**Background**

Our research group studies how passers-by respond to advertising that comes to them. For this we need a signage robot: a moving base that carries two portrait displays back to back, with a head and two arms that draw attention to them. We will build it for our own experiments in halls and shopping centres. An operator drives it.

**Goals**

- Carry two of our stock 32-inch monitors: 420 x 729 x 50 mm, 4.8 kg, 40 W at 19 V, four M4 threads on a 100 mm square.
- Turn the head 60 degrees each way, nod it 20 and tilt it 12.
- Lift either hand above its shoulder and wave, with 0.1 kg in it.
- Drive in any direction, also sideways, at 0.8 m/s or more. Keep every wheel on a floor that is 10 mm uneven across the base.
- Hold on a 5 degree ramp, and stop within 0.5 m from full speed.
- Run 1.1 hours off its cable with both screens lit and little driving, and all day as a standing sign on a charging cable.
- Allow a battery change while it stands on its wheels.

**Constraints**

- 20 robots a year; parts and making at about 6,000 euros each.
- At most 1.6 m high and 55 kg, so that two people can lift it.
- Base within 520 x 520 mm. It passes an 800 mm doorway with its arms lowered.
- 24 V system, 200 W in normal use.
- It must not tip when pushed fore or aft with 60 N at a display's top edge.
- A hand may lean on top of the head with 150 N.
- An emergency stop within reach on either side, 0.6 to 1.7 m above the floor. Releasing it must start nothing.
- Indoors and dry.

# The design

**A tall sign on a small base**

The 60 N push decides more than any other load. It acts about 1,135 mm above the floor. I plan for 48 kg, or 471 N. On a wheelbase of 310 mm, with the tipping edge 155 mm from the middle, a push of 471 x 155 / 1,135 = 64 N would tip the robot. That leaves hardly any margin, so mass low down is welcome.

A longer base helps, and the brief allows one. But it puts the wheels 118 mm in front of the screen instead of 93, where viewers put their feet. A fall onto someone is worse than 25 mm more of wheel there, so the wheelbase is 360 mm: 471 x 180 / 1,135 = 75 N. Floor and deck are 432 mm long to suit, or the bearing blocks would run into the corner posts. The push stays the first thing to test.

**Four wheels that also go sideways**

Four steered wheels would need eight motors where four will do, which the cost aim rules out. Three omni wheels of 152 mm, spaced evenly with one in front, must stand within 256 mm of the middle to stay inside a width of 520. That leaves 128 mm to the rear tipping edge, and the robot would tip at 53 N. So it gets four mecanum wheels of 152 mm, each with 15 rollers at 45 degrees.

Four wheels on a rigid base would leave one in the air on an uneven floor, and a mecanum base then veers. The rear pair therefore sits on a beam that rocks 2 degrees each way on an 8 mm pin: 410 x tan 2° = 14 mm across the track. Rubber buffers end the swing.

**Torque at the wheel**

A 5 degree ramp asks 41 N, and 1 m/s² asks 48 N. Fore and aft, four wheels share this: 89 x 0.076 / 4 = 1.7 N m each. On a diagonal only two wheels work, and each needs 2.4 N m. A 40 W gear motor gives 2 N m at 160 rpm. A 16:20 belt turns that into about 2.4 N m and 128 rpm, or 1.02 m/s; a diagonal climb takes all of it.

The belt lets the motor lie inboard, while a separate 12 mm axle in two 6001 bearings carries the wheel. The gearhead's shaft is spared the wheel's load.

Each motor has a 0.05 N m brake. Through 23.75:1, and without counting the gears' drag, the four hold 62 N fore and aft and 44 N on a diagonal, both above the ramp's 41 N.

**Batteries as ballast**

Two 12 V, 12 Ah sealed lead batteries hold 288 Wh. At 160 W for 1.1 hours they give up 176 Wh, or 61 percent. Emptied in an hour, such batteries give only about 60 percent, so nothing is spare. A lithium pack of equal energy would weigh about 2.4 kg against 7.6. The robot would then tip at 67 N instead of 75, and the pack would cost more. Lead wins on both counts.

The batteries stand on the floor plate, one on each side of the column. The gap between front and rear wheels is 360 - 152 = 208 mm, and a battery is 151 mm long. It slides out sideways once its leads and its hatch are off.

**A column carries the screens**

A folded sheet body could carry the displays, but every service opening would then weaken it. Instead two 30 x 60 aluminium extrusions, 1,107 mm long, stand 60 mm apart with the leads between them. The push bends them at the deck with 60 N m. Even at a quarter of a solid bar's section modulus, 4,500 mm³ each, that is 7 MPa.

The deck and the floor plate grip the column about 100 mm apart, so the deck takes 60 x 1,110 / 101 = 660 N in its own plane.

Each display carries a bent steel hanger that drops 8 mm over four M6 screws in the uprights. The covers carry no display and can be thin: 2 mm folded sides and 1.5 mm flat panels.

**A hand on the head**

With the head tilted fully back, 150 N on the crown has a lever of 88 mm about the nodding axis. That is 13.3 N m, and the large servo stalls at 7.6. The stops must take it. The nodding yoke lands on two steel ears at 24 mm radius, with about 275 N on each. An ear's narrowest section then sees roughly 360 MPa, which is just past yield for S355. Only the servo's own resistance would bring it below. The nodding yoke's web would fare no better: half the moment twists each end of this 20 x 2 mm strip, at about 3 x 6,650 / (20 x 2²) = 250 MPa of shear, and S355 yields at 205. So the yoke and the neck brackets are cut from S700MC, a dearer steel that yields at 700 MPa, or 404 in shear.

Sideways tilt works the same way. A lever of 41 mm gives 6.2 N m, borne by an M5 screw on steel prongs.

A servo's horn alone should not carry such a moment, so head turning and both shoulder swings each get the same bearing module. It has a hollow 25 mm shaft in two 6805 bearings, with the servo behind it. The bearings' centres are 7 mm apart, so each sees about 1.9 kN against a static rating near 2.9. A hardened 3 mm pin in a sector of the frame is the stop. Servo leads run through the bore.

**Arms that only gesture**

An arm weighs about 0.7 kg and reaches 266 mm. Held level with 0.1 kg in the hand, it asks 0.7 x 9.81 x 0.133 + 0.1 x 9.81 x 0.266 = 1.2 N m. The shoulder's servos are rated at 3. Even the whole arm's mass and the 0.1 kg, both at the fingertips, would ask only 1.2 N m of the elbow, which is rated at 1.5.

Two servo sizes serve all eleven joints, which keeps buying and spares cheap. The twist servo has no second bearing, so a printed shelf steadies its upper end.

**What 20 a year allows**

Flat and folded pieces are laser-cut, so they need no tools of their own: aluminium for chassis and covers, 2 mm S355 for the other yokes and the wheel plates. Shafts and hubs are turned, and blocks milled. Head shells, arms and hands are PA12, sintered from powder and painted, because 20 faces a year never pay for a mould.

The roller treads are the exception. At 60 a robot, or 1,200 a year, they are moulded in TPU over sawn nylon cores.

Motors, servos, computer, converters, batteries and switches are bought.

**Leads and the stop circuit**

Each servo has its own lead and fuse, so one jammed joint does not take down the rest. A red button on each shoulder cuts wheels and servos and closes the brakes, while the screens stay on. The relay that a stop drops must be pulled in again with the start button, and the controller lets the power back on only at zero command.

**Building and opening it**

The beams are built first, with their drives, and go on the floor plate. Posts, uprights, controller and deck follow. Then come the trays with their electronics, the shoulder frame with its three bearing modules, the covers, head, arms and wheels. Batteries, displays and the radio's receiver go on late. A rear service panel below the display closes after them; it gives access to the fuses and battery leads.

**Check against the brief**

- Monitors: met; both hang by their own M4 threads.
- Head: met, at 70, 25 and 15 degrees against 60, 20 and 12.
- Hands: met; the shoulder swings to 150 degrees, and the torque is worked out above.
- Any direction: met. Speed: met fore, aft and sideways, at 1.02 m/s by gearing; missed on a diagonal, where only two wheels drive and it reaches 1.02 / √2 = 0.72 m/s. An 18-tooth axle pulley gives a bare 0.80, but down the ramp even 0.075 N m brakes would then need 0.7 m to stop; will 0.72 do for the buyer?
- Uneven floor: met, at 14 mm against 10 for one wheel high or low.
- Ramp: not shown; 44 N against 41 N in the worst direction rests on the estimated 48 kg, and from 52 kg it would roll. Brakes of 0.075 N m would hold 66 N.
- Stopping: met on paper for a normal stop. The controller slows at 1.2 m/s², which takes 1.02² / 2.4 = 0.43 m; 1 m/s² would take 0.52 m and just miss. Missed when commands fail: the controller first waits 0.3 s, which makes 0.74 m, so the wait must shrink to 0.05 s. To be tested for an emergency stop, where the brakes alone give 62 / 48 = 1.3 m/s², or 0.40 m. Missed down the ramp, where (62 - 41) / 48 = 0.44 m/s² takes 1.2 m; this too needs the 0.075 N m brakes. To be tested for the hold-to-run switch too: each 0.1 s of its radio's delay adds 0.10 m, so a longer one misses. With the rocker free, a front wheel is expected to lift at about 2.1 m/s², which limits every stop.
- Run time: not shown; 1.1 hours takes all that new batteries give, and they age. Larger ones or a smaller load must bring a reserve, proved by a discharge test. All day on the cable needs a charger of about 10 A; to be tested.
- Battery change on its wheels: met; 151 mm of battery passes guides 154 mm apart.
- Cost: not costed, and the radio switch may push it past 6,000 euros; a priced parts list must settle it before release. Four motors, lead batteries, two servo sizes and a single mould serve it.
- Height and mass: met, at 1.37 m of 1.6 and an estimated 48 kg of 55.
- Base and doorway: met, at 471 x 512 mm of 520 x 520, and about 640 mm of 800 over lowered arms.
- 24 V: met. 200 W: to be tested; screens and computer take 105 W.
- Push of 60 N: to be tested; on paper it takes 75 N to tip the robot.
- Hand on the head: to be tested; with the head fully back, the ears see 360 MPa on paper where their steel yields at 700, and the nodding yoke 250 MPa of shear where it yields at 404.
- Emergency stop: met, at 1.13 m (0.6 to 1.7 allowed) on both shoulders, with a separate start.
- Indoors and dry: met; the servos have no seals and need it.

Some weak spots stay open, the dropping arms first. Nothing senses obstacles, so safety rests on the operator: a hold-to-run switch with its own fail-safe radio cuts the wheels and closes their brakes when it is let go or out of range, but leaves the servos on. Gripping it again moves nothing until the command has been at zero; the brakes stay closed until then, or the robot could roll down a ramp. The switch comes in the box and is strapped to the game pad, under a finger; its receiver stands on the rear deck, outside the metal covers. It can't see for the operator, who must walk close by, and it adds to the cost. A risk assessment must decide whether sensors have to be added. The servos have no brakes, so the arms may drop at a stop, and a slow descent is missed: friction washers in shoulders, twist joints and elbows must give it, and the model has none yet. Their shape and place have to be worked out, and their drag set by test. A plain ring does not fit the twist joint's 1 mm gap, because the stop screw runs 11.5 mm from the axis, just where the ring would lie. Only software keeps hands off the displays, and the elbow has no stop of its own; it needs one, and a guard for the displays has to be worked out. The speaker merely stands on the deck and needs a bracket.

I won't release the robot before the washers are in, the other misses are mended and the buyer has answered on the diagonal.

design.py (build123d, millimetres) builds the pieces and their assembly, and ends with product, the parts list, where each made piece names the folder of its shop programs. Its other words: bodies: what moves as one, the first standing still; joins: how the copies of a body hold; joints: a tree, each at 0 in the pose drawn; stops: copies that meet at the end of a range; couples: gears, screws, belts and cables; rolls: how it runs on the floor; cables: drawn only; order: each copy with the way it comes from, and how far; show: about six seconds of the product at work; along: threaded on before the wire is fixed; yearly: how many are made in a year; spec: the ratings, loads, sizes and flows of such a product; drives: what moves each axis; tools: tool points with their payload. Part 1 of 4:

FILE: design.py
"""Signage robot: two portrait displays back to back, a three-axis head and two four-axis arms on a mecanum base."""

import functools
import math
from collections import defaultdict, namedtuple
from contextlib import contextmanager

from build123d import *


# ---------------------------------------------------------------- pose, in degrees
NECK_POSE = dict(yaw=30, pitch=3, roll=9)
ARM_POSE = {"left": dict(pitch=14, roll=41, twist=-13, elbow=46), "right": dict(pitch=12, roll=41, twist=-10, elbow=45)}
NECK_RANGE = dict(yaw=(-70, 70), pitch=(-25, 25), roll=(-15, 15))
ARM_RANGE = dict(pitch=(-30, 150), roll=(10, 100), twist=(-110, 50), elbow=(0, 100))  # twist 0: the elbow bends forward
OVERRUN, NECK_OVERRUN = 5, 3  # from the end of a range to its stop
ARM_KEEP_OUT = 25  # the four ranges of an arm are coupled: the controller keeps forearm and hand so far from displays and torso
ROCK = 2  # the rear beam's swing to each side

# ---------------------------------------------------------------- standard sizes
SHEET, PLATE, SKIN = 2, 3, 1.5  # the usual sheet thicknesses; every bend has a radius of one thickness,
YOKE_R = 3  # but for those of the steel yokes
PITCH = {2: 0.4, 2.5: 0.45, 3: 0.5, 4: 0.7, 5: 0.8, 6: 1, 8: 1.25}
CORE = {3: 2.5, 4: 3.3, 5: 4.2, 6: 5, 8: 6.8}  # tap drills
CLEAR = {2: 2.4, 2.5: 2.9, 3: 3.4, 4: 4.5, 5: 5.5, 6: 6.6, 8: 9}
PILOT = {2.2: 1.7, 2.9: 2.3}  # for thread-forming screws in nylon
SINK_D = 6.8  # ISO 10642 M3
EDGE, CENTRE_HOLE = 0.5, 2.5  # lead-in chamfers, and the depth of a 60 degree centre
Bearing = namedtuple("Bearing", "bore d w ring")
AXLE_BEARING, JOINT_BEARING = Bearing(12, 28, 8, 17.1), Bearing(25, 37, 7, 28.8)  # 6001 and 6805
Clip = namedtuple("Clip", "groove t lug back hole gap wide")
PIN_CLIP, AXLE_CLIP, JOINT_CLIP = Clip(7.6, 0.8, 3.2, 1.5, 1.2, 2, 2.6), Clip(11.5, 1, 3.3, 1.8, 1.7, 3.3, 3.4), Clip(23.9, 1.2, 4.4, 3, 2, 4.2, 4)  # DIN 471
BORE_CLIP = Clip(29.4, 1.2, 4.8, 2.9, 2, 5.4, None)  # DIN 472
CLIP_PLAY = 0.1
SEAT_PRESS, BUSH_PRESS = 0.01, 0.03  # k5 under a bearing's inner ring, r7 on a sintered bush; outer rings slide in H7
Clinch = namedtuple("Clinch", "hole d high")
CLINCH = {3: Clinch(4.2, 6.3, 1.5), 4: Clinch(5.4, 7.9, 2), 6: Clinch(8.7, 11, 4)}

# ---------------------------------------------------------------- chassis
CHASSIS_W, CHASSIS_L, FLOOR_Z, POST_H = 326, 432, 22, 100
FLOOR_TOP = FLOOR_Z + PLATE
DECK_Z = FLOOR_TOP + POST_H
DECK_TOP = DECK_Z + PLATE
Profile = namedtuple("Profile", "cell thread depth slot")  # two square cells; slot: half a T-slot as (across, depth)
POST = Profile(15, 3, 9, [(1.7, 0), (1.7, 1.1), (2.85, 1.1), (2.85, 3.2), (1.6, 4.5)])
UPRIGHT = Profile(30, 8, 22, [(4.1, 0), (4.1, 2.1), (8.25, 2.1), (8.25, 5.2), (4.45, 9)])
CORNER_POST = (CHASSIS_W / 2 - SHEET - POST.cell, 208)
INNER_POST = (82, 186)
SIDE_SCREW_RISE = 30  # above and below the middle of a chassis side
NUT_BAR = (5.4, 1.5)  # it stands in a post's slot from floor to deck
AXLE_SLOT = (20, 32)
DECK_HOLE, DECK_HOLE_D = (137, -105), 5
GROMMET_AT, GROMMET_D = (-120, -155), 12
DECK_WINDOW, DECK_WINDOW_R, DECK_WINDOW_Y = (54, 40), 8, 54  # cable ways under the pedestal
TRIM_T, TRIM_LIP = 1.2, 2.5  # the rubber edging in them
UPRIGHT_X, UPRIGHT_TOP = 45, 1132
GUSSET_L, GUSSET_W, GUSSET_T, GUSSET_HOLE = 28, 28, 4, 18
BATTERY = (98, 151, 94)  # 12 V 12 Ah
BATTERY_X, TERMINAL = UPRIGHT_X + UPRIGHT.cell / 2 + BATTERY[0] / 2, (25, 58)
TERMINAL_H, TERMINAL_TAB = 6, (6.3, 0.8)  # F2 tabs, 100 over all
NOTCH, NOTCH_Y, NOTCH_R = (95, 38), 55, 8  # the deck is open over the terminals, out to its edge
BAY_Y, GUIDE_X, GUIDE_FOOT, GUIDE_SCREW = 77, 80, (56, 20), (15, 12)  # the batteries slide in between the wheels, along the chassis sides' inner legs
HATCH, HATCH_SCREW = (188, 111), (87.5, 42)
PAD = (60, 16, 6)  # foam under the deck, which only touches the battery
SIDE_PAD, SIDE_PAD_Y = (36, 30, 6.4), 50  # and on the hatch, whose screws squeeze it to 5
PULL_TAB, BOOT = (25, 70, 1), (10, 11, 4.5)

# ---------------------------------------------------------------- wheels
WHEEL_R, WHEEL_X, WHEEL_Y = 76, 205, 180
ROLLERS, ROLLER_R, ROLLER_END_R, ROLLER_L, ROLLER_SLANT = 15, 9.5, 6.7, 53, 45
ROLLER_CIRCLE = WHEEL_R - ROLLER_R
CORE_D, CORE_BORE, CORE_L = 10, 6.2, 53.8
SLEEVE_D, SLEEVE_BORE, SLEEVE_L = 6, 3.4, 55
TAB_W, TAB_REACH = 10, 10  # from the roller's axis to the plate, along the tab
HUB_HALF = round((SLEEVE_L / 2 + TAB_REACH) * math.sin(math.radians(ROLLER_SLANT)), 1)
WHEEL_DISC_R, SPOKE_W, SPOKE_ROOT_W = 57, 6, 11
HUB_D, SPIGOT_D, SPIGOT_L, HUB_SCREW_R, HUB_TAP = 44, 24, 2.5, 17, 9
HUB_SCREW_COUNT = 5  # it divides the rollers, so the plates' tabs line up in every position
HUB_POCKET_D, HUB_FIT_L, AXLE_WASHER = 20, 32, (17, 6.4, 3)
KEY_W, KEY_L, KEY_SHAFT_DEPTH, KEY_HUB_DEPTH = 4, 16, 2.5, 1.8  # DIN 6885

# ---------------------------------------------------------------- wheel drives
BEAM_Z, BEAM_T, BEAM_W = 35, 12, 320
BEAM_TOP = BEAM_Z + BEAM_T
BEAM_IN, BEAM_OUT, BEAM_EAR_X, BEAM_END = 110, 162, 101, 199.5  # its two edges, and where the ears under the bearing blocks begin and end
BEAM_SPACER_AT, BEAM_CORNER = (70, 13), (12, 24)
BLOCK_X, BLOCK_L, BLOCK_W, BLOCK_TOP, BLOCK_LIP, BLOCK_LIP_D = 129, 30, 36, 18, 2, 24
BLOCK_SCREWS, BLOCK_TAP = (8, 12.5), 10
BEARING_GAP = 8
BLOCK_SEAT = BLOCK_LIP + 2 * AXLE_BEARING.w + BEARING_GAP
PULLEY_X, PULLEY_HUB_L, PULLEY_FLANGE_T, PULLEY_FACE = 107, 7, 1.5, 11
PULLEY_L = PULLEY_HUB_L + 2 * PULLEY_FLANGE_T + PULLEY_FACE
Pulley = namedtuple("Pulley", "teeth bore hub flange")
MOTOR_PULLEY, AXLE_PULLEY = Pulley(16, 8, 17, 28), Pulley(20, 10, 21, 35)  # HTD 5M
BELT_PITCH, BELT_TEETH, BELT_W, BELT_LAND, BELT_BACK, BELT_CENTRES = 5, 36, 9, 0.57, 1.17, 44.89
MOTOR_X, MOTOR_Y = 103, WHEEL_Y - BELT_CENTRES
MOTOR_D, MOTOR_L, GEARHEAD_L, MOTOR_BOSS, MOTOR_SHAFT_L, MOTOR_SCREW_R = 42, 100, 44, 25, 22, 17.5
BRAKE_D, BRAKE_L = 37, 16
FLAT = 1  # depth of the flats under the set screws
MOTOR_FOOT_W, MOTOR_FOOT_L, MOTOR_FOOT_SCREW, TENSION = 38, 41, (33, 9.5), 4
GUARD_W, GUARD_RISE, GUARD_L, GUARD_SCREW, GUARD_TAP = 22, 21, 82, 5.5, 6
GUARD_X = PULLEY_X + PULLEY_L / 2
AXLE_COLLAR_D, AXLE_TAP, AXLE_FLAT_L = 16, 10, 8
KEY_FROM_COLLAR = 3  # the keyway ends short of the end screw's thread
AXLE_GROOVE_Z = BLOCK_X + BLOCK_LIP - PULLEY_X  # the axle's sizes count from its inner end
AXLE_COLLAR_Z = BLOCK_X + BLOCK_SEAT - PULLEY_X
AXLE_HUB_Z = WHEEL_X - HUB_HALF - SPIGOT_L - PULLEY_X
AXLE_L, AXLE_KEY_Z = AXLE_HUB_Z + HUB_FIT_L - 1, AXLE_HUB_Z + KEY_FROM_COLLAR + KEY_L / 2
PIVOT_Z, PIVOT_D, PIVOT_PLAY = BEAM_Z + BEAM_T / 2, 8, 0.3
BUSH_D, BUSH_L, BUSH_FLANGE_D, BUSH_FLANGE_T = 12, 14, 16, 2
PIVOT_BLOCK, PIVOT_SCREW, PIVOT_TAP = (36, 28, BUSH_L), 12, 11
PIVOT_STANDOFF = PIVOT_PLAY + BUSH_FLANGE_T  # from an edge of the beam to its pivot block
PIN_GRIP = BEAM_OUT - BEAM_IN + 2 * (PIVOT_STANDOFF + PIVOT_BLOCK[2] + PIVOT_PLAY)
PIN_TIP = 3  # beyond each circlip's face
BUFFER_D, BUFFER_H, BUFFER_AT = 16, 6, (107, 170)

# ---------------------------------------------------------------- pedestal, torso and displays
BODY_HALF, FLANGE_W = 78, 24  # half the depth over the flanges
PEDESTAL_KINK, PEDESTAL_LEAN, PANEL_TOP, PANEL_INSET = 238, 8, 700, 12
WAIST_Z = 850
PANEL_SCREW_Z, PANEL_SCREW_IN = (226, 460, 680), 17
SERVICE_TOP, SERVICE_SCREW_Z = 405, 385  # the rear panel parts under the display, to reach the fuses
FOOT_W, FOOT_L, FOOT_SCREW = 64, 38, (135, 20)
SWITCH_Z, SOCKET_Z = 505, 455  # on the left side
STOP_X, STOP_TRAVEL, BUTTON_AT = 174, 4, (135, 62)  # a stop button on top of each shoulder; behind it, start on the left and brake release on the right
BUTTON_HOLE, STOP_ROOM_D, SWITCH_CUT, SOCKET_HOLE, ACCESS_D = 16.2, 28, (22, 28.5), 21.2, 13
TORSO_X, TORSO_TOP, ROOF_FLAT, ROOF_FALL, ARMPIT_Z = 202, 1143, 75, 17, 976
TORSO_SCREW_IN, TORSO_FIX = 13, (38, 1040)
FRAME_T, FRAME_W, FRAME_FLAT, FRAME_END_Z = 4, 100, 72, 1020
FRAME_X = TORSO_X - SHEET
DISPLAY_W, DISPLAY_H, DISPLAY_TOP, DISPLAY_Y, BEZEL = 420, 729, 1140, 138, 10
DISPLAY_Z = DISPLAY_TOP - DISPLAY_H / 2
DISPLAY_T, DISPLAY_SLAB, DISPLAY_BACK, VESA = 50, 18, (330, 560), 100  # VESA 100
HANGER_H, HANGER_SCREW, HANGER_WINDOW, HANGER_DROP, HANGER_PLAY = 122, 40, 56, 8, 0.2
SPEAKER_AT, SPEAKER_W, SPEAKER_H, SPEAKER_D, SPEAKER_LEAN = (-21, -189), 48, 100, 54, 8
SPEAKER_LEAD = [(0, 51, 16), (0, 72, 16), (-29, 72, 16), (-63, 78, 1), (-85, 54, 41), (-99, 34, 30)]  # from its back to the grommet

# ---------------------------------------------------------------- electrics
TRAY, TRAY_Z, TRAY_SCREW = (220, 300), 320, 141
TRAY_WINDOW, TRAY_WINDOW_R, TRAY_WINDOW_AT = (44, 30), 6, (0, -12)
COMPUTER, COMPUTER_AT, COMPUTER_EAR = (130, 104, 38), (0, 78), (72, 35)
COMPUTER_SOCKETS = dict(supply=(50, -1), controller=(33, -1), sound=(-34, -1), speaker=(-22, -1), front=(-10, 1), rear=(-30, 1))  # along its lower or upper edge
CONVERTER, CONVERTER_AT, CONVERTER_EAR = (70, 74, 30), (73, -80), 44
Board = namedtuple("Board", "w h plugs")  # plugs: where each socket stands
BOARD_T, BOARD_EDGE, BOARD_HOLE, BOARD_RISE = 1.6, 4, 3.2, 6
CONTROLLER = Board(116, 70, dict(drive1=(-34, 28), drive2=(-12, 28), drive3=(12, 28), drive4=(34, 28), power=(-48, 14), bus=(48, 12), usb=(40, -24)))
POWER = Board(156, 108, dict(charge=(-58, -45), battery=(-38, -45), switch=(-14, -45), screens=(16, -45), logic=(36, -45), servos=(60, -45), plugged=(-71, -24), radio=(71, -24),
                             left=(-71, 31), right=(71, 31), brake1=(-71, 4), brake2=(71, 4), brake3=(-71, 15), brake4=(71, 15), drive1=(-45, 46), drive2=(-15, 46), drive3=(15, 46), drive4=(45, 46)))
DRIVER = Board(56, 56, dict(power=(-11, -21), signal=(9, -22), motor=(0, 22)))
HUB_COLUMNS, HUB_ROWS = dict(right=-15, neck=3, left=21), (35, 22, 9, -4)  # a socket for each servo; the last of the neck's is the eyes'
HUB_BOARD = Board(60, 98, dict(power=(-11, -40), signal=(11, -42), **{f"{limb}{k}": (x, y) for limb, x in HUB_COLUMNS.items() for k, y in enumerate(HUB_ROWS)}))
POWER_AT, HUB_AT = (0, -76), (0, -82)
FUSE_HOLDER, FUSE_AT, FUSE_EAR = (22, 30, 14), (95, -128), 21
DRIVERS_AT = [(-45, 14), (45, 14), (-45, 92), (45, 92)]
CONTROLLER_Y, CONTROLLER_Z, CONTROLLER_FOOT, CONTROLLER_SCREW = -169, 72, 22, (40, -184)
TIE_MOUNT, TIE_MOUNT_AT, COLUMN_TIES = (19, 19, 4), (0, -204), (520, 800)
RECEIVER, RECEIVER_AT, RECEIVER_EAR, RECEIVER_ENTRY = (70, 50, 25), (-15, 180), 42, (18, 4)  # on the rear deck, clear of the metal covers; entry: the recess over its grommet

# ---------------------------------------------------------------- servos and bearing modules
Servo = namedtuple("Servo", "length width thick nose horn pilot thread circle mounts")  # nose: from the axis to the near end; pilot: the centring bore in horn and idler
LARGE = Servo(51, 32, 40, 13, 24, 6, 2.5, 7, [(x, y) for x in (-12, 12) for y in (-14, -33)])
SMALL = Servo(36, 20, 36, 9.5, 18, 4, 2, 6, [(x, y) for x in (-7, 7) for y in (-11, -19)])
SMALL_SIDE_MOUNTS = [(y, z) for y in (3, -14) for z in (-10, 10)]
HORN_T, SERVO_TAP, PILOT_L = 4.5, 5, 1.5
FORK_PLAY = 0.3  # a yoke is so much wider than horn and idler; the idler slides on its bearing, and its screws draw it out to the cheek
BUS_SOCKET, PLUG_OUT, PLUG_GRIP = (8, 4, 5), 2, 0.04
HOUSING_D, HOUSING_FLANGE_D, HOUSING_FLANGE_T, HOUSING_LIP, HOUSING_LIP_D = 41, 59, 4, 2, 34
STANDOFF_AT, STANDOFF_L = (21.5, 13), 30
SERVO_FACE = HOUSING_FLANGE_T + STANDOFF_L + SHEET  # behind the frame's inner face
SHAFT_END = SERVO_FACE - HORN_T
SHAFT_BORE, SHAFT_FLOOR, SHAFT_NECK_D, SHAFT_NECK_L = 19.5, 3, 28.5, 6
SHAFT_WINDOW_D, SHAFT_WINDOW_Z, LINER_T = 10, -22, 0.8
COLLAR_D, COLLAR_TOP, COLLAR_SCREW_R, COLLAR_TAP, COLLAR_PLAY = 40, 19, 15, 7, 1
CABLE_HOLE, PLATE_FLOAT_D = 15, 5
STOP_PIN, STOP_PIN_Z, STOP_PIN_PRESS = (3, 10), 2.3, 0.02  # a hardened dowel across the shaft's neck runs in a sector of the frame's hole

# ---------------------------------------------------------------- neck and head
NECK_D, NECK_WALL, NECK_TOP, NECK_EAR = 66, 2.5, 1194, 41
PITCH_Z, PITCH_WEB, ROLL_WEB = 1196, 24, 20  # the two yokes stand web to web, so far from their axes
ROLL_RISE = PITCH_WEB + ROLL_WEB
PITCH_YOKE_W, ROLL_YOKE_W, GIMBAL_DISC, GIMBAL_SCREW = 20, 24, 12, (7, 5)
EAR_R, EAR_W, NECK_SHIM = 25.5, 19.5, 0.3  # the pitch yoke's web stops on the neck bracket's ears
NOD_STOP_R, NOD_STOP_D, PRONG = 26, 5, (21, 31, 45)  # a screw in the head frame stops on the roll yoke's prongs: from, to and their outer angle
HEAD_CENTRE = (0, 6, 34)  # from the roll axis
BAND, HEAD_WALL, HEAD_SEAM, NECK_OPENING = 74, 2.4, 18, 108  # the seam lies behind the crown
NECK_OPENING_R = 38  # the opening's corners clear the neck when pitch and roll are both on their stops
CROWN = [(0, 99), (45, 90), (79, 61), (94, 17), (95, -24), (87, -57), (70, -82), (40, -92), (0, -93), (-45, -90), (-77, -71), (-98, -34), (-103, 10), (-88, 56), (-51, 88)]  # forward, up
CREASE = [(0, 76), (32, 68), (56, 46), (68, 13), (71, -19), (68, -47), (57, -71), (32, -81), (0, -82), (-35, -78), (-59, -59), (-76, -27), (-81, 8), (-69, 43), (-39, 68)]
CHEEK, CHEEK_AT = [(0, 1), (11, 0.8), (20, 0.57), (26, 0.33), (29, 0.1)], (-6, -8)  # rise of a side cap and its size there; where it is highest
MITRE, MITRE_PLAY = 2, 0.3  # a side cap's rim sits so deep in a 45 degree seat behind the crease, which keeps both rims blunt
EAR_BEAD, EAR_NUB_D, EAR_RISE = (57, 51), 5, 1.2  # a raised ring on each side cap, and a nub in its middle
HEAD_SCREWS, HEAD_BOSS_D, LUG_T = [(x, z) for x in (-60, 60) for z in (60, -66)], 9, 2.5
FACE_SCREWS, HEAD_PLATE_Y, HEAD_PLATE_W = [(x, z) for x in (-20, 20) for z in (20, 50)], -25, 56
EYE_AT, EYE_SPLAY = (43, -85, -18), 17
EYE_D, EYE_DEPTH, EYE_FLANGE_D, EYE_FLANGE_T, EYE_POCKET = 48, 14, 52, 2, (44, 12)
PUPIL_D, PUPIL_SINK, PUPIL_RIM, PUPIL_RISE = 26, 2.5, 1, 3
EYE_SCREW, EYE_PLUGS = 30, dict(feed=(0, -5), onward=(0, 5))

# ---------------------------------------------------------------- arms
SHOULDER_X, SHOULDER_Z = 248, 1056
ARM_WALL, SIDE_WALL, TWIST_FLOOR, SCREW_SINK = 2, 3, 3.5, 1.6
SHOULDER_R, UPPER_W, UPPER_L, UPPER_DOME, UPPER_COVER_TOP = 28, 44, 87, 10, 21
UPPER_HALF = LARGE.thick / 2 + SIDE_WALL
COVER_SCREW, BOSS_D = (15, -58), 6.5
TWIST_SLOT_R, CABLE_SLOT_W = 17.5, 4.5
SHELF_T, SHELF_PLAY, SHELF_GAP = 3, 0.3, 10  # a shelf holds the twist servo's upper end; the elbow's lead and plug pass its gap
Stop = namedtuple("Stop", "r angle d length")  # a set screw in a yoke, which runs in a sector of the upper arm; the angle is the left arm's
ROLL_STOP, TWIST_STOP = Stop(16.5, 145, 4, 6), Stop(11.5, 150, 3, 5)
SHOULDER_YOKE_W, SHOULDER_DISC, ELBOW_YOKE_W, ELBOW_DISC = 32, 19, 24, 13
ELBOW_DROP, ELBOW_OFFSET, ELBOW_R = 109, 18, 19
TWIST_FACE = UPPER_L - TWIST_FLOOR + HORN_T
FORE_T, FORE_L, FORE_DOME, WRIST_GAP, FORE_HEEL, ELBOW_SERVO_TILT = 46, 86, 16, 0.5, 7, 40
FORE_HALF = SMALL.thick / 2 + SIDE_WALL
FORE_LUG_Z, FORE_LUG_T, FORE_SCREW = -76, 3, (26.5, 7)
CAP_WALL, CAP_SKIRT, CAP_GAP, BARB, HOOKS = 1.6, 3.2, 0.6, 0.65, (70, 180, 290)
HAND_W, HAND_EDGE, TENON, TENON_SCREW = 45, 4, (30, 28, 14), (8, 3.5)
HAND = [(15, 0), (18, 20), (14, 41), (4, 59), (-9, 71), (-18, 71), (-20, 62), (-12, 50), (-5, 37), (-6, 26), (-12, 22), (-18, 26), (-18, 33), (-14, 41), (-19, 48), (-29, 43), (-36, 30), (-38, 14), (-32, 0)]  # toward the back of the hand, along it


# ================================================================ features that many pieces share
UP = (Align.CENTER, Align.CENTER, Align.MIN)
DOWN = (Align.CENTER, Align.CENTER, Align.MAX)
THROUGH = 2000


def tan(degrees):
    return math.tan(math.radians(degrees))


def polar(radius, degrees):
    return radius * math.cos(math.radians(degrees)), radius * math.sin(math.radians(degrees))


def ring(radius, count=4, start=45):
    return [polar(radius, start + 360 * k / count) for k in range(count)]


def corners(x, y):
    return [(-x, -y), (x, -y), (-x, y), (x, y)]


def both(x, y):
    return [(-x, y), (x, y)]


def shifted(points, *origins):
    return [(x + dx, y + dy) for dx, dy in origins for x, y in points]


def facing(origin, z_dir, x_dir=None):
    return Location(Plane(origin, x_dir=x_dir, z_dir=z_dir))


def circles(plane, points, d):
    with BuildSketch(plane) as sketch:
        with Locations(*points):
            Circle(d / 2)
    return sketch.sketch


def outline(plane, points):
    with BuildSketch(plane) as sketch:
        with BuildLine():
            Polyline(*points, close=True)
        make_face()
    return sketch.sketch


def bore(plane, points, d, depth=THROUGH):
    """Holes that go into the piece from a plane that faces out of it."""
    extrude(circles(plane, points, d), amount=depth, dir=-plane.z_dir, mode=Mode.SUBTRACT)


def boss(plane, points, d, height):
    extrude(circles(plane, points, d), amount=height, dir=plane.z_dir)


def window(plane, points, size, depth=THROUGH, radius=2):
    with BuildSketch(plane) as sketch:
        with Locations(*points):
            RectangleRounded(*size, radius)
    extrude(sketch.sketch, amount=depth, dir=-plane.z_dir, mode=Mode.SUBTRACT)


def stop_sector(plane, radius, limits, pin, at, depth):
    """Room for a pin of that diameter to swing between two angles; it meets the sector's ends at the radius at."""
    past = math.degrees(math.asin(pin / 2 / at))
    start, end = min(limits) - past, max(limits) + past
    with BuildSketch(plane) as sketch:
        Polygon((0, 0), *[polar(2 * radius, start + (end - start) * k / 4) for k in range(5)], align=None)
        Circle(radius, mode=Mode.INTERSECT)
    extrude(sketch.sketch, amount=depth, dir=-plane.z_dir, mode=Mode.SUBTRACT)


def to_stops(limits, overrun=OVERRUN):
    return limits[0] - overrun, limits[1] + overrun


def drilled_depth(thread, depth):
    return depth + 4 * PITCH[thread]


def tapped(plane, points, thread, depth):
    """Blind tapped holes, with the tap drill's run-out under them."""
    bore(plane, points, thread, depth)
    bore(plane, points, CORE[thread], drilled_depth(thread, depth))


def countersunk(plane, points, depth):
    """For ISO 10642 M3."""
    bore(plane, points, CLEAR[3], depth)
    with Locations(*[plane.location * Pos(*p) for p in points]):
        Cone(CLEAR[3] / 2, SINK_D / 2, (SINK_D - CLEAR[3]) / 2, align=DOWN, mode=Mode.SUBTRACT)


def turned(points):
    """A solid of revolution about z from its half section, as (radius, z)."""
    revolve(outline(Plane.XZ, points), Axis.Z)


def bent(plane, points, t, r=None):
    """The section of a bent sheet: the points follow one face, and the metal lies to the right of their way."""
    points = [Vector(*p) for p in points]
    ways = [(b - a).normalized() for a, b in zip(points, points[1:])]
    rights = [Vector(w.Y, -w.X) for w in ways]
    with BuildSketch(plane) as sketch:
        with BuildLine():
            ends = []
            for depth in (0, t):
                first = here = points[0] + rights[0] * depth
                for k, corner in enumerate(points[1:-1]):
                    turn = 1 if ways[k].cross(ways[k + 1]).Z < 0 else -1
                    reach = t + (r or t) if turn > 0 else -(r or t)
                    centre = corner + (rights[k] + rights[k + 1]) * (reach / (1 + rights[k].dot(rights[k + 1])))
                    arc = [centre + n.normalized() * (depth - reach) for n in (rights[k], rights[k] + rights[k + 1], rights[k + 1])]
                    Line(here, arc[0])
                    ThreePointArc(*arc)
                    here = arc[2]
                last = points[-1] + rights[-1] * depth
                Line(here, last)
                ends.append((first, last))
            for a, b in zip(*ends):
                Line(a, b)
        make_face()
    return sketch.sketch


def folded_panel(points, flanges):
    """A body panel from its outer face's line in x and z (metal to the right), with flanges to front and back as (leg, from, to)."""
    flat = BODY_HALF - 2 * SHEET
    extrude(bent(Plane.XZ, points, SHEET), amount=flat, both=True)
    for leg, start, end in flanges:
        a, b = (Vector(x, 0, z) for x, z in points[leg:leg + 2])
        way = (b - a).normalized()
        across = Plane(a + way * start, x_dir=(0, 1, 0), z_dir=way)
        section = bent(across, [(-BODY_HALF, -FLANGE_W), (-BODY_HALF, 0), (BODY_HALF, 0), (BODY_HALF, -FLANGE_W)], SHEET)
        extrude(section, amount=end - start, dir=way)


FRONT = Plane.XZ.offset(THROUGH / 2)  # for holes right through, placed by x and z
SIDE = Plane.YZ.offset(THROUGH / 2)  # the same by y and z
TOP = Plane.XY.offset(THROUGH / 2)  # the same by x and y


# ================================================================ standard parts
HEADS = {"ISO7380": {2.5: (4.7, 1.4, 1.5), 3: (5.7, 1.65, 2), 4: (7.6, 2.2, 2.5), 5: (9.5, 2.75, 3), 6: (10.5, 3.3, 4), 8: (14, 4.4, 5)},
         "ISO4762": {3: (5.5, 3, 2.5)}, "ISO10642": {3: (6.7, 1.86, 2)}, "ISO7045": {2: (4, 1.6, 1.5)}, "TAPPING": {2.2: (4.2, 1.8, 1.5), 2.9: (5.5, 2.4, 2)}}


def make_screw(standard, d, length):
    across, high, key = HEADS[standard][d]
    r = across / 2
    head = {"ISO4762": [(r, 0), (r, high), (0, high)], "ISO10642": [(r, 0), (0, 0)]}.get(standard, [(r, 0), (r, 0.35 * high), (0.5 * r, high), (0, high)])
    neck = -high if standard == "ISO10642" else 0
    tip = [(0.1 * d, -length), (d / 2, 0.8 * d - length)] if standard == "TAPPING" else [(d / 2, -length)]
    with BuildPart() as screw:
        turned([(0, -length), *tip, (d / 2, neck), *head])
        with BuildSketch(Plane.XY.offset(head[-1][1])):
            RegularPolygon(key / 2, 6, major_radius=False)
        extrude(amount=-0.6 * high, mode=Mode.SUBTRACT)
    return screw.part


def make_tube(d, inside, length, align=UP):
    with BuildPart() as tube:
        Cylinder(d / 2, length, align=align)
        bore(TOP, [(0, 0)], inside)
    return tube.part


def make_lock_nut():
    with BuildPart() as nut:
        with BuildSketch():
            RegularPolygon(2.75, 6, major_radius=False)
        extrude(amount=2.4)
        Cylinder(2.5, 4, align=UP)
        bore(TOP, [(0, 0)], 3)
    return nut.part


def make_slot_nut():
    """Its shoulders lie on z = 0 and the slot runs along x. The sprung ball presses on the slot's floor, and keeps the nut where it is put."""
    half = [(3.9, 1.2), (3.9, 0), (6.75, 0), (6.75, -4), (4.35, -6.4)]
    with BuildPart() as nut:
        extrude(outline(Plane.YZ.offset(-8), half + [(-u, v) for u, v in half[::-1]]), amount=22, dir=(1, 0, 0))
        with Locations((11, 0, UPRIGHT.slot[1][1] - UPRIGHT.slot[-1][1] + 1.75)):
            Sphere(1.75)
        bore(TOP, [(0, 0)], 6)
    return nut.part


def make_stop_pin():
    with BuildPart() as pin:
        Cylinder(STOP_PIN[0] / 2, STOP_PIN[1], align=UP)
        chamfer(pin.edges().filter_by(GeomType.CIRCLE), 0.3)
    return pin.part


def make_clinch_nut(thread):
    hole, d, high = CLINCH[thread]
    with BuildPart() as nut:
        turned([(thread / 2, -0.9), (hole / 2, -0.9), (hole / 2, 0), (d / 2, 0), (d / 2, high), (thread / 2, high)])
    return nut.part


def make_standoff(thread, flats, length, stud, depth):
    pitch = PITCH[thread]
    with BuildPart() as standoff:
        Cylinder(0.59 * flats, length, align=UP)
        chamfer(standoff.edges().filter_by(GeomType.CIRCLE), 0.08 * flats)
        with BuildSketch():
            RegularPolygon(flats / 2, 6, major_radius=False, rotation=30)
        extrude(amount=length, mode=Mode.INTERSECT)
        bore(Plane.XY.offset(length), [(0, 0)], thread, depth)
        Cylinder(thread / 2 - 0.65 * pitch, 1.5 * pitch, align=DOWN)
        with Locations((0, 0, -1.5 * pitch)):
            Cylinder(thread / 2, stud - 1.5 * pitch, align=DOWN)
        chamfer(standoff.edges().group_by(Axis.Z)[0], 0.6 * pitch)
    return standoff.part


def make_inner_ring(bearing):
    return make_tube(bearing.ring, bearing.bore, bearing.w)


def make_outer_ring(bearing):
    """With its seals, which stand back from the faces."""
    land, r, seal = bearing.d / 2 - 2, bearing.d / 2, bearing.ring / 2 + 0.1
    with BuildPart() as outer:
        turned([(seal, 0.3), (land, 0.3), (land, 0), (r, 0), (r, bearing.w), (land, bearing.w), (land, bearing.w - 0.3), (seal, bearing.w - 0.3)])
    return outer.part


def make_circlip(clip):
    """It thins toward its gap, where the lugs for the pliers stand."""
    inner, across = clip.groove / 2, (clip.gap + clip.wide) / 2
    with BuildPart() as circlip:
        with BuildSketch() as flat:
            with Locations((0, 0.2 * clip.back)):
                Circle(inner + 0.8 * clip.back)
            with Locations(*both(across, -0.6 * inner)):
                Rectangle(clip.wide, inner + clip.lug, align=(Align.CENTER, Align.MAX))
            Circle(inner + clip.lug, mode=Mode.INTERSECT)
            Circle(inner, mode=Mode.SUBTRACT)
            Rectangle(clip.gap, inner + 2 * clip.lug, align=(Align.CENTER, Align.MAX), mode=Mode.SUBTRACT)
            fillet(flat.vertices(), 0.15 * clip.back)
            with Locations(*both(across, -math.sqrt((inner + clip.lug - clip.hole) ** 2 - across ** 2))):
                Circle(clip.hole / 2, mode=Mode.SUBTRACT)
        extrude(amount=clip.t)
    return circlip.part


def make_bore_circlip(clip):
    outer, across = clip.groove / 2, clip.gap / 2 + clip.hole
    reach = outer - clip.lug + clip.hole
    turn = math.asin(across / reach)
    with BuildPart() as circlip:
        with BuildSketch() as flat:
            Circle(outer + clip.back)
            with Locations((0, -0.2 * clip.back)):
                Circle(outer - 0.8 * clip.back, mode=Mode.SUBTRACT)
            with Locations(Rot(0, 0, math.degrees(turn)) * Pos(-clip.gap / 4, -outer)):
                Rectangle(2 * clip.hole + clip.gap / 2, 2 * clip.lug)
            mirror(about=Plane.YZ)
            Circle(outer, mode=Mode.INTERSECT)
            Rectangle(clip.gap, 2 * outer, align=(Align.CENTER, Align.MAX), mode=Mode.SUBTRACT)
            fillet(flat.vertices(), 0.2 * clip.back)
            with Locations(*both(across, -reach * math.cos(turn))):
                Circle(clip.hole / 2, mode=Mode.SUBTRACT)
        extrude(amount=clip.t)
    return circlip.part


def make_key():
    with BuildPart() as key:
        with BuildSketch():
            SlotOverall(KEY_L, KEY_W)
        extrude(amount=KEY_W)
    return key.part


def make_bush():
    r = (BUSH_D + BUSH_PRESS) / 2
    with BuildPart() as bush:
        turned([(PIVOT_D / 2, -BUSH_L), (r, -BUSH_L), (r, 0), (BUSH_FLANGE_D / 2, 0), (BUSH_FLANGE_D / 2, BUSH_FLANGE_T), (PIVOT_D / 2, BUSH_FLANGE_T)])
    return bush.part


def make_buffer():
    with BuildPart() as buffer:
        Cone(BUFFER_D / 2 - 1.3, BUFFER_D / 2, BUFFER_H, align=DOWN)
    return buffer.part


def make_grommet():
    r = GROMMET_D / 2
    with BuildPart() as grommet:
        turned([(r - 2, 2), (r + 1, 2), (r + 2, 0), (r, 0), (r, -PLATE), (r + 1, -PLATE), (r - 0.5, -PLATE - 2), (r - 2, -PLATE - 2)])
    return grommet.part


def make_edge_trim(opening, radius, panel):
    """A rubber channel, cut to length and pushed onto the rim of a window."""
    with BuildPart() as trim:
        for out, mode in ((TRIM_LIP, Mode.ADD), (-TRIM_T, Mode.SUBTRACT)):
            with BuildSketch():
                RectangleRounded(*(size + 2 * out for size in opening), radius + out)
            extrude(amount=panel / 2 + TRIM_T, both=True, mode=mode)
        with BuildSketch():
            Rectangle(*(2 * size for size in opening))
            RectangleRounded(*opening, radius, mode=Mode.SUBTRACT)
        extrude(amount=panel / 2, both=True, mode=Mode.SUBTRACT)
    return trim.part


def make_notch_trim():
    """The same round a notch, whose mouth lies on x = 0."""
    with BuildPart() as trim:
        add(make_edge_trim((2 * NOTCH[0], NOTCH[1]), NOTCH_R, PLATE))
        split(bisect_by=Plane.YZ.offset(-PLATE), keep=Keep.BOTTOM)
    return trim.part


def make_shaft_grommet():
    """As it lies in the curved wall of a joint shaft, whose axis is z."""
    r, outside, inside = SHAFT_WINDOW_D / 2, JOINT_BEARING.bore / 2, SHAFT_BORE / 2
    with BuildPart() as wall:
        turned([(inside, -2 * r), (outside, -2 * r), (outside, 2 * r), (inside, 2 * r)])
        bore(FRONT, [(0, 0)], 2 * r)
    with BuildPart() as grommet:
        with BuildSketch(Plane.XZ):
            Circle(r + LINER_T)
            Circle(r - LINER_T, mode=Mode.SUBTRACT)
        extrude(amount=outside + 2 * LINER_T)
        Cylinder(outside + LINER_T, 4 * r, mode=Mode.INTERSECT)
        Cylinder(inside - LINER_T, 4 * r, mode=Mode.SUBTRACT)
        add(wall.part, mode=Mode.SUBTRACT)
    return grommet.part


def make_tie_mount():
    with BuildPart() as mount:
        Box(*TIE_MOUNT, align=UP)
        chamfer(mount.edges().group_by(Axis.Z)[-1], 2)
        window(FRONT, [(0, 2.2)], (5, 1.6), radius=0.3)
    return mount.part


def make_gusset():
    """Die-cast corner bracket of the 30 series: one leg lies on z = 0, the other on y = 0."""
    with BuildPart() as gusset:
        extrude(outline(Plane.YZ, [(0, 0), (GUSSET_L, 0), (GUSSET_L, GUSSET_T), (GUSSET_T, GUSSET_L), (0, GUSSET_L)]), amount=GUSSET_W / 2, both=True)
        with Locations((0, GUSSET_T, GUSSET_T)):
            Box(GUSSET_W - 6, GUSSET_L, GUSSET_L, align=(Align.CENTER, Align.MIN, Align.MIN), mode=Mode.SUBTRACT)
        bore(TOP, [(0, GUSSET_HOLE)], CLEAR[6])
        bore(FRONT, [(0, GUSSET_HOLE)], CLEAR[6])
    return gusset.part


# ================================================================ bought units
def make_pulley(pulley):
    tips = pulley.teeth * BELT_PITCH / (2 * math.pi) - BELT_LAND
    with BuildPart() as wheel:
        with BuildSketch(Plane.XY.offset(PULLEY_HUB_L)):
            Circle(tips)
            with PolarLocations(tips, pulley.teeth):
                Polygon((0.3, 1.9), (-1.2, 1.5), (-2.2, 0.8), (-2.2, -0.8), (-1.2, -1.5), (0.3, -1.9), align=None, mode=Mode.SUBTRACT)
        extrude(amount=PULLEY_L - PULLEY_HUB_L)
        for z in (PULLEY_HUB_L, PULLEY_L - PULLEY_FLANGE_T):
            boss(Plane.XY.offset(z), [(0, 0)], pulley.flange, PULLEY_FLANGE_T)
        boss(Plane.XY, [(0, 0)], pulley.hub, PULLEY_HUB_L)
        bore(TOP, [(0, 0)], pulley.bore)
        bore(Plane.YZ.offset(pulley.hub), [(0, PULLEY_HUB_L / 2)], 4, pulley.hub)
    return wheel.part


def make_set_screw(d, length):
    with BuildPart() as screw:
        Cylinder(d / 2, length, align=DOWN)
        with BuildSketch():
            RegularPolygon(d / 4, 6, major_radius=False)
        extrude(amount=-d / 2, mode=Mode.SUBTRACT)
    return screw.part


def make_belt():
    """Round the axle's pulley at the origin and the motor's on the x axis."""
    large, small = (p.teeth * BELT_PITCH / (2 * math.pi) for p in (AXLE_PULLEY, MOTOR_PULLEY))
    slant = math.asin((large - small) / BELT_CENTRES)
    wrap, run = large * (math.pi / 2 + slant), BELT_CENTRES * math.cos(slant)

    def point(s, out):
        on_small = s > wrap + run
        angle = math.pi - min(s, wrap) / large - max(s - wrap - run, 0) / small
        straight = 0 if on_small else max(s - wrap, 0)
        r = (small if on_small else large) + out
        return BELT_CENTRES * on_small + r * math.cos(angle) + straight * math.cos(slant), r * math.sin(angle) - straight * math.sin(slant)

    tooth = [(-1.7, 0), (-1.2, 1.1), (-0.6, 1.9), (0.6, 1.9), (1.2, 1.1), (1.7, 0), (2.5, 0)]
    half = [point(s, -BELT_LAND - depth) for k in range(BELT_TEETH // 2 + 1) for u, depth in tooth if 0 < (s := k * BELT_PITCH + u) < BELT_TEETH * BELT_PITCH / 2]
    a, b = point(wrap, BELT_BACK), point(wrap + run, BELT_BACK)
    with BuildPart() as belt:
        with BuildSketch():
            with BuildLine():
                Line(a, b)
                ThreePointArc(b, (BELT_CENTRES + small + BELT_BACK, 0), (b[0], -b[1]))
                Line((b[0], -b[1]), (a[0], -a[1]))
                ThreePointArc((a[0], -a[1]), (-large - BELT_BACK, 0), a)
            make_face()
        extrude(amount=BELT_W / 2, both=True)
        extrude(outline(Plane.XY, half + [(x, -y) for x, y in half[::-1]]), amount=BELT_W, both=True, mode=Mode.SUBTRACT)
    return belt.part


def make_motor():
    """The gearhead's face lies on z = 0; the brake sits behind the motor, and both leads leave toward -x."""
    r, brake, back = MOTOR_D / 2, BRAKE_D / 2, BRAKE_L - MOTOR_L
    with BuildPart() as motor:
        turned([(0, -MOTOR_L), (brake - 1, -MOTOR_L), (brake, 1 - MOTOR_L), (brake, back), (r - 0.5, back), (r - 0.5, -GEARHEAD_L), (r, -GEARHEAD_L), (r, 0),
                (MOTOR_BOSS / 2, 0), (MOTOR_BOSS / 2, 2.5), (0, 2.5)])
        bore(Plane.XY.offset(2.5), [(0, 0)], MOTOR_PULLEY.bore + 0.04, 15)
        bore(Plane.XY, ring(MOTOR_SCREW_R), 4, 8)
    return motor.part


def make_motor_shaft():
    r = MOTOR_PULLEY.bore / 2
    with BuildPart() as shaft:
        turned([(0, -12.4), (r, -12.4), (r, MOTOR_SHAFT_L), (0, MOTOR_SHAFT_L)])
        with Locations((r - FLAT, 0, 4)):
            Box(FLAT, 2 * r, MOTOR_SHAFT_L, align=(Align.MIN, Align.CENTER, Align.MIN), mode=Mode.SUBTRACT)
    return shaft.part


def make_battery():
    wide, t = TERMINAL_TAB
    with BuildPart() as battery:
        Box(*BATTERY, align=UP)
        fillet(battery.edges().filter_by(Axis.Z), 3)
        tab = [(5, 0), (5, TERMINAL_H), (-5, TERMINAL_H), (-5, TERMINAL_H - t), (3, TERMINAL_H - t), (3, 0)]
        for x, y in both(*TERMINAL):  # push-on tabs, lying flat
            extrude(outline(Plane.YZ.offset(x), [(y + u, BATTERY[2] + v) for u, v in tab]), amount=wide / 2, both=True)
    return battery.part


def make_terminal_boot():
    """An insulated flag receptacle. The origin is the middle of the tab's tip, and the lead leaves upward."""
    with BuildPart() as boot:
        with Locations((0, 7.5 - BOOT[1] / 2)):
            Box(*BOOT)
        Cylinder(3, 9, align=UP)
        Box(TERMINAL_TAB[0], BOOT[1], TERMINAL_TAB[1] - PLUG_GRIP, align=(Align.CENTER, Align.MIN, Align.CENTER), mode=Mode.SUBTRACT)
    return boot.part


def make_pull_tab():
    """Its upper half sticks to the battery."""
    with BuildPart() as tab:
        with BuildSketch():
            RectangleRounded(*PULL_TAB[:2], 5)
        extrude(amount=PULL_TAB[2])
    return tab.part


def make_fuse_holder():
    """Both leads leave its lower end; the cap over the blade fuse faces out."""
    with BuildPart() as holder:
        Box(*FUSE_HOLDER, align=UP)
        fillet(holder.edges().group_by(Axis.Z)[-1], 2)
        with BuildSketch():
            SlotCenterPoint((0, FUSE_EAR / 2), (0, FUSE_EAR), 12)
        extrude(amount=SHEET)
        bore(TOP, [(0, FUSE_EAR)], CLEAR[4])
    return holder.part


def bus_sockets(servo):
    """The two keyed sockets, with z out of them: in the large servo's end, and beside the small one's idler."""
    end = servo.nose - servo.length
    if servo is LARGE:
        return [facing((0, end, z), (0, -1, 0), (1, 0, 0)) for z in (-6, 6)]
    return [facing((0, end + y, -servo.thick / 2), (0, 0, -1), (1, 0, 0)) for y in (3.5, 9)]


def make_servo_plug():
    wide, thick, deep = BUS_SOCKET
    with BuildPart() as plug:
        with BuildSketch(Plane.XY.offset(-deep)):
            RectangleRounded(wide, thick + PLUG_GRIP, 0.3)
        extrude(amount=deep + PLUG_OUT)
        chamfer(plug.edges().group_by(Axis.Z)[0], 0.25)
    return plug.part


def make_servo(servo):
    """The output runs along z through the middle of the case, whose long end points to -y."""
    with BuildPart() as case:
        with BuildSketch():
            with Locations((0, servo.nose - servo.length / 2)):
                RectangleRounded(servo.width, servo.length, 2)
        extrude(amount=servo.thick / 2, both=True)
        bore(TOP, [(0, 0)], 6.06)
        for z in (servo.thick / 2, SERVO_TAP - servo.thick / 2):
            bore(Plane.XY.offset(z), servo.mounts, servo.thread, SERVO_TAP)
        if servo is SMALL:
            bore(Plane.YZ.offset(SERVO_TAP - servo.width / 2), SMALL_SIDE_MOUNTS, servo.thread, SERVO_TAP)
        for place in bus_sockets(servo):
            window(Plane(place), [(0, 0)], BUS_SOCKET[:2], BUS_SOCKET[2], 0.3)
    return case.part


def make_horn(servo, idler=True):
    """Horn, output shaft and the idler on its ball bearing. Their rims are chamfered, to lead a yoke on."""
    a, b, r, pilot = servo.thick / 2 + 0.1, servo.thick / 2 + HORN_T, servo.horn / 2, servo.pilot / 2
    disc = [(3, a), (r, a), (r, b - EDGE), (r - EDGE, b), (pilot + 0.3, b), (pilot, b - 0.3), (pilot, b - PILOT_L - 0.5), (0, b - PILOT_L - 0.5)]
    with BuildPart() as horn:
        turned(([(x, -z - FORK_PLAY) for x, z in disc[::-1]] if idler else [(0, -a), (3, -a)]) + disc)
        bore(TOP, ring(servo.circle), servo.thread)
    return horn.part


def make_display():
    """The VESA face lies on z = 0 and the screen faces +z."""
    slab = Plane.XY.offset(DISPLAY_T - DISPLAY_SLAB)
    with BuildPart() as display:
        with BuildSketch():
            RectangleRounded(*DISPLAY_BACK, 15)
        with BuildSketch(slab):
            RectangleRounded(DISPLAY_BACK[0] + 30, DISPLAY_BACK[1] + 30, 20)
        loft()
        with BuildSketch(slab):
            RectangleRounded(DISPLAY_W, DISPLAY_H, 2)
        extrude(amount=DISPLAY_SLAB)
        window(Plane.XY.offset(DISPLAY_T), [(0, 0)], (DISPLAY_W - 2 * BEZEL + 3, DISPLAY_H - 2 * BEZEL + 3), 6, 0.5)
        bore(Plane.XY.offset(10), corners(VESA / 2, VESA / 2), 4, 10)
        window(Plane.XY.offset(1), both(10, 0), (14, 6), 1, 1)  # video and supply sockets
        window(Plane.XY.offset(1.5), [(x, 240) for x in range(-130, 131, 20)], (6, 40), 1.5)  # vents
    return display.part


def make_screen():
    with BuildPart() as screen:
        with BuildSketch(Plane.XY.offset(DISPLAY_T - 6)):
            RectangleRounded(DISPLAY_W - 2 * BEZEL, DISPLAY_H - 2 * BEZEL, 0.5)
        extrude(amount=4.5)
    return screen.part


GRILLE = Plane((0, 0, 0), x_dir=(1, 0, 0), z_dir=(0, -1, tan(SPEAKER_LEAN)))
GRILLE_SIZE, GRILLE_AT = (SPEAKER_W - 6, 70), (0, 62)


def make_speaker():
    """It stands on z = 0, with its front edge on y = 0."""
    with BuildPart() as speaker:
        extrude(outline(Plane.YZ, [(0, 0), (SPEAKER_D, 0), (SPEAKER_D - 10, SPEAKER_H), (SPEAKER_H * tan(SPEAKER_LEAN), SPEAKER_H)]), amount=SPEAKER_W / 2, both=True)
        fillet([e for e in speaker.edges() if e.center().Z > 1], 2.5)
        window(GRILLE, [GRILLE_AT], GRILLE_SIZE, 1)
    return speaker.part


def make_grille():
    with BuildPart() as grille:
        with BuildSketch(GRILLE):
            with Locations(GRILLE_AT):
                RectangleRounded(*GRILLE_SIZE, 2)
        extrude(amount=-1)
    return grille.part


def make_finned_box(size, foot, ears, sockets=()):
    """Computer or converter: a finned case on a foot with screw holes."""
    with BuildPart() as box:
        Box(*size, align=UP)
        Box(*foot, SHEET, align=UP)
        with Locations((0, 0, size[2])):
            with GridLocations(8, 0, int(size[0] // 8), 1):
                Box(4, size[1], 6, align=DOWN, mode=Mode.SUBTRACT)
        bore(TOP, ears, CLEAR[4])
        for x, edge in sockets:
            window(Plane((x, edge * size[1] / 2, size[2] / 2), x_dir=(1, 0, 0), z_dir=(0, edge, 0)), [(0, 0)], (10, 6), 1, 1)
    return box.part


COMPUTER_EARS, CONVERTER_EARS = corners(*COMPUTER_EAR), [(0, -CONVERTER_EAR), (0, CONVERTER_EAR)]


def make_computer():
    return make_finned_box(COMPUTER, (2 * COMPUTER_EAR[0] + 14, COMPUTER[1]), COMPUTER_EARS, COMPUTER_SOCKETS.values())


def make_converter():
    return make_finned_box(CONVERTER, (CONVERTER[0], 2 * CONVERTER_EAR + 14), CONVERTER_EARS)


def make_radio_receiver():
    """It stands over a grommet in the deck, through which its lead comes up into a recess."""
    with BuildPart() as receiver:
        Box(*RECEIVER, align=UP)
        fillet(receiver.edges().filter_by(Axis.Z), 4)
        Box(2 * RECEIVER_EAR + 12, 16, SHEET, align=UP)
        bore(TOP, both(RECEIVER_EAR, 0), CLEAR[4])
        bore(Plane((0, 0, 0), x_dir=(1, 0, 0), z_dir=(0, 0, -1)), [(0, 0)], *RECEIVER_ENTRY)
    return receiver.part


def make_stop_body():
    with BuildPart() as body:
        turned([(0, -16), (8, -16), (8, 0), (12, 0), (12, 6), (6.15, 6), (6.15, 5.5 - STOP_TRAVEL), (0, 5.5 - STOP_TRAVEL)])
        contact_block(-16)
    return body.part


def make_stop_head():
    with BuildPart() as head:
        turned([(0, 5.5), (6, 5.5), (6, 11), (18.5, 11), (20, 12.5), (20, 20.5), (0, 20.5)])
        fillet(head.edges().group_by(Axis.Z)[-1], 7)
    return head.part


def make_button_nut():
    with BuildPart() as nut:
        with BuildSketch(Plane.XY.offset(-SHEET)):
            RegularPolygon(9.5, 6, major_radius=False, rotation=30)
            Circle(8, mode=Mode.SUBTRACT)
        extrude(amount=-4)
    return nut.part


def contact_block(top):
    """Two contacts, with their four solder tags."""
    boss(Plane.XY.offset(top - 6), [(0, 0)], 15, 6)
    with BuildSketch(Plane.XY.offset(top - 6)) as tags:
        with Locations(*corners(3, 3)):
            Rectangle(2.8, 0.5)
    extrude(tags.sketch, amount=-4)


def make_push_button():
    with BuildPart() as button:
        turned([(0, -16), (8, -16), (8, 0), (9.5, 0), (9.5, 1), (8.5, 2), (6.5, 2), (6.5, 1), (6, 1), (6, 2), (0, 2)])
        contact_block(-16)
    return button.part


def make_main_switch():
    with BuildPart() as switch:
        Box(25, 31, 2.2, align=UP)
        Box(SWITCH_CUT[0] - 0.2, SWITCH_CUT[1] - 0.2, 17, align=DOWN)
        extrude(outline(Plane.YZ, [(-12, 2.2), (12, 2.2), (12, 6), (0, 3.5), (-12, 3)]), amount=9.5, both=True)
        extrude(outline(Plane.YZ, [(-14, -8), (14, -8), (14.8, -SHEET), (-14.8, -SHEET)]), amount=3, both=True)  # its catches
        with Locations((0, 0, -17)):
            with GridLocations(11, 10, 2, 2):
                Box(6.3, 0.8, 9, align=DOWN)
    return switch.part

def make_charge_socket():
    """Plus, minus, and a third contact that the plug joins to minus."""
    with BuildPart() as socket:
        Cylinder(10.5, 18, align=DOWN)
        Cylinder(13, 3, align=UP)
        Cylinder(10.5, 12, align=UP)
        chamfer(socket.edges().group_by(Axis.Z)[-1], 0.5)
        bore(Plane.XY.offset(12), ring(4, 3, 90), 3, 10)
    return socket.part


def make_socket_nut():
    with BuildPart() as nut:
        with BuildSketch(Plane.XY.offset(-SHEET)):
            RegularPolygon(13, 6, major_radius=False, rotation=30)
            Circle(10.5, mode=Mode.SUBTRACT)
        extrude(amount=-5)
    return nut.part


# ================================================================ chassis
POSTS_AT = corners(*CORNER_POST) + corners(*INNER_POST)
POST_SCREWS = [(x + dx, y) for x, y in POSTS_AT for dx in (-POST.cell / 2, POST.cell / 2)]
UPRIGHT_SCREWS = corners(UPRIGHT_X, UPRIGHT.cell / 2)
GUSSET_SCREWS = corners(UPRIGHT_X, UPRIGHT.cell + GUSSET_HOLE)
BEAM_MID = (BEAM_IN + BEAM_OUT) / 2
BEAM_SPACERS = [(x, BEAM_MID + y) for x, y in corners(*BEAM_SPACER_AT)]
PIVOT_BLOCK_Y = (BEAM_IN - PIVOT_STANDOFF - PIVOT_BLOCK[2] / 2, BEAM_OUT + PIVOT_STANDOFF + PIVOT_BLOCK[2] / 2)
PIVOT_SCREWS = [p for y in PIVOT_BLOCK_Y for p in both(PIVOT_SCREW, y)]
SIDE_Z = FLOOR_TOP + POST_H / 2
SIDE_SCREWS, HATCH_SCREWS = corners(CORNER_POST[1], SIDE_SCREW_RISE), corners(*HATCH_SCREW)
GUIDE_FOOT_AT = (GUIDE_X + 3 * SHEET + GUIDE_FOOT[0] / 2, BAY_Y + GUIDE_SCREW[1])
GUIDE_SCREWS = shifted(both(GUIDE_SCREW[0], 0), *corners(*GUIDE_FOOT_AT))
RECEIVER_SCREWS = shifted(both(RECEIVER_EAR, 0), RECEIVER_AT)


def make_floor_plate():
    with BuildPart() as plate:
        with BuildSketch():
            RectangleRounded(CHASSIS_W, CHASSIS_L, 2)
        extrude(amount=PLATE)
        bore(TOP, POST_SCREWS + GUIDE_SCREWS, CLEAR[3])
        bore(TOP, UPRIGHT_SCREWS, CLEAR[8])
        bore(TOP, [(x, -y) for x, y in BEAM_SPACERS] + PIVOT_SCREWS, CLEAR[5])
        bore(TOP, both(*CONTROLLER_SCREW), 3)
    return plate.part


def make_deck():
    with BuildPart() as deck:
        with BuildSketch():
            RectangleRounded(CHASSIS_W, CHASSIS_L, 2)
        extrude(amount=PLATE)
        countersunk(Plane.XY.offset(PLATE), POST_SCREWS, PLATE)
        window(TOP, both(UPRIGHT_X, 0), (UPRIGHT.cell + 0.6, 2 * UPRIGHT.cell + 0.6), radius=1.5)
        window(TOP, [(0, -DECK_WINDOW_Y), (0, DECK_WINDOW_Y)], DECK_WINDOW, radius=DECK_WINDOW_R)
        window(TOP, both(CHASSIS_W / 2, NOTCH_Y), (2 * NOTCH[0], NOTCH[1]), radius=NOTCH_R)
        bore(TOP, GUSSET_SCREWS, CLINCH[6].hole)
        bore(TOP, corners(*FOOT_SCREW) + RECEIVER_SCREWS, CLINCH[4].hole)
        bore(TOP, both(*DECK_HOLE), DECK_HOLE_D)
        bore(TOP, [GROMMET_AT, RECEIVER_AT], GROMMET_D)
    return deck.part


def profile_ports(profile):
    return both(profile.cell / 2, 0)


def profile_section(profile):
    """A slotted extrusion of two cells, with a screw port in each."""
    cell = profile.cell
    slot = [(u, -depth) for u, depth in profile.slot] + [(-u, -depth) for u, depth in profile.slot[::-1]]
    mouths = [Location((x, y, 0), 0 if y > 0 else 180) for x, y in corners(cell / 2, cell / 2)] + [Location((cell, 0, 0), -90), Location((-cell, 0, 0), 90)]
    with BuildSketch() as section:
        RectangleRounded(2 * cell, cell, cell / 15)
        with Locations(*mouths):
            add(outline(Plane.XY, slot), mode=Mode.SUBTRACT)
        add(circles(Plane.XY, profile_ports(profile), CORE[profile.thread]), mode=Mode.SUBTRACT)
        RectangleRounded(0.3 * cell, 0.74 * cell, 1, mode=Mode.SUBTRACT)
    return section.sketch


def make_profile(profile, length):
    with BuildPart() as bar:
        extrude(profile_section(profile), amount=length, dir=(0, 0, 1))
        for z in (profile.depth, length):
            bore(Plane.XY.offset(z), profile_ports(profile), profile.thread, profile.depth)
    return bar.part


def make_post():
    return make_profile(POST, POST_H)


def make_upright():
    return make_profile(UPRIGHT, UPRIGHT_TOP - FLOOR_TOP)


def make_nut_bar():
    with BuildPart() as bar:
        Box(NUT_BAR[0], POST_H - 0.4, NUT_BAR[1], align=UP)
        bore(TOP, [(0, -SIDE_SCREW_RISE), (0, SIDE_SCREW_RISE)], 3)
    return bar.part


def make_chassis_side(mirrored=False):
    """Drawn in place behind the rear left wheel. Its inner leg guides the battery, which the bend leads in."""
    x, low, heel = CHASSIS_W / 2, FLOOR_TOP + 0.3, FLOOR_TOP + 3 * SHEET
    with BuildPart() as side:
        extrude(bent(Plane.XY.offset(low), [(x, CORNER_POST[1] + POST.cell / 2), (x, BAY_Y), (GUIDE_X, BAY_Y)], SHEET), amount=POST_H - 0.6, dir=(0, 0, 1))
        with Locations((x - 3 * SHEET, BAY_Y, heel)):
            Box(x, 4 * SHEET, heel, align=(Align.MAX, Align.CENTER, Align.MAX), mode=Mode.SUBTRACT)
        extrude(bent(Plane.YZ.offset(GUIDE_FOOT_AT[0]), [(BAY_Y + GUIDE_FOOT[1], FLOOR_TOP), (BAY_Y, FLOOR_TOP), (BAY_Y, heel)], SHEET), amount=GUIDE_FOOT[0] / 2, both=True)
        bore(TOP, GUIDE_SCREWS, CLINCH[3].hole)
        bore(SIDE, shifted(SIDE_SCREWS, (0, SIDE_Z)), CLEAR[3])
        bore(SIDE, shifted(HATCH_SCREWS, (0, SIDE_Z)), CLINCH[3].hole)
        window(SIDE, [(WHEEL_Y, WHEEL_R)], AXLE_SLOT, radius=8)
        if mirrored:
            mirror(about=Plane.XZ, mode=Mode.REPLACE)
    return side.part


def make_chassis_side_mirrored():
    return make_chassis_side(True)


def make_battery_hatch():
    """It reaches from the floor plate's edge to the pedestal, and closes the deck's notch."""
    with BuildPart() as hatch:
        with BuildSketch():
            with Locations((0, FLOOR_Z + HATCH[1] / 2 - SIDE_Z)):
                RectangleRounded(*HATCH, 3)
        extrude(amount=SHEET)
        bore(TOP, HATCH_SCREWS, CLEAR[3])
    return hatch.part


def make_pad(size):
    with BuildPart() as pad:
        with BuildSketch():
            RectangleRounded(*size[:2], 5)
        extrude(amount=size[2])
    return pad.part


def make_battery_pad():
    return make_pad(PAD)


def make_side_pad():
    return make_pad(SIDE_PAD)


# ================================================================ wheel drives
BLOCK_HOLES = corners(*BLOCK_SCREWS)
BEAM_BLOCK_SCREWS = [(x + dx, y + dy) for x, y in both(BLOCK_X + BLOCK_L / 2, WHEEL_Y) for dx, dy in BLOCK_HOLES]
MOTOR_FOOT_SCREWS = [(MOTOR_FOOT_SCREW[0], side * MOTOR_FOOT_SCREW[1]) for side in (-1, 1)]
BEAM_MOTOR_SCREWS = [p for x, y in MOTOR_FOOT_SCREWS for p in both(MOTOR_X + x, MOTOR_Y + y)]
BEAM_GUARD_SCREWS = shifted(both(GUARD_SCREW, 0), *both(GUARD_X, BEAM_T / 2))
AXLE_RISE = WHEEL_R - BEAM_TOP
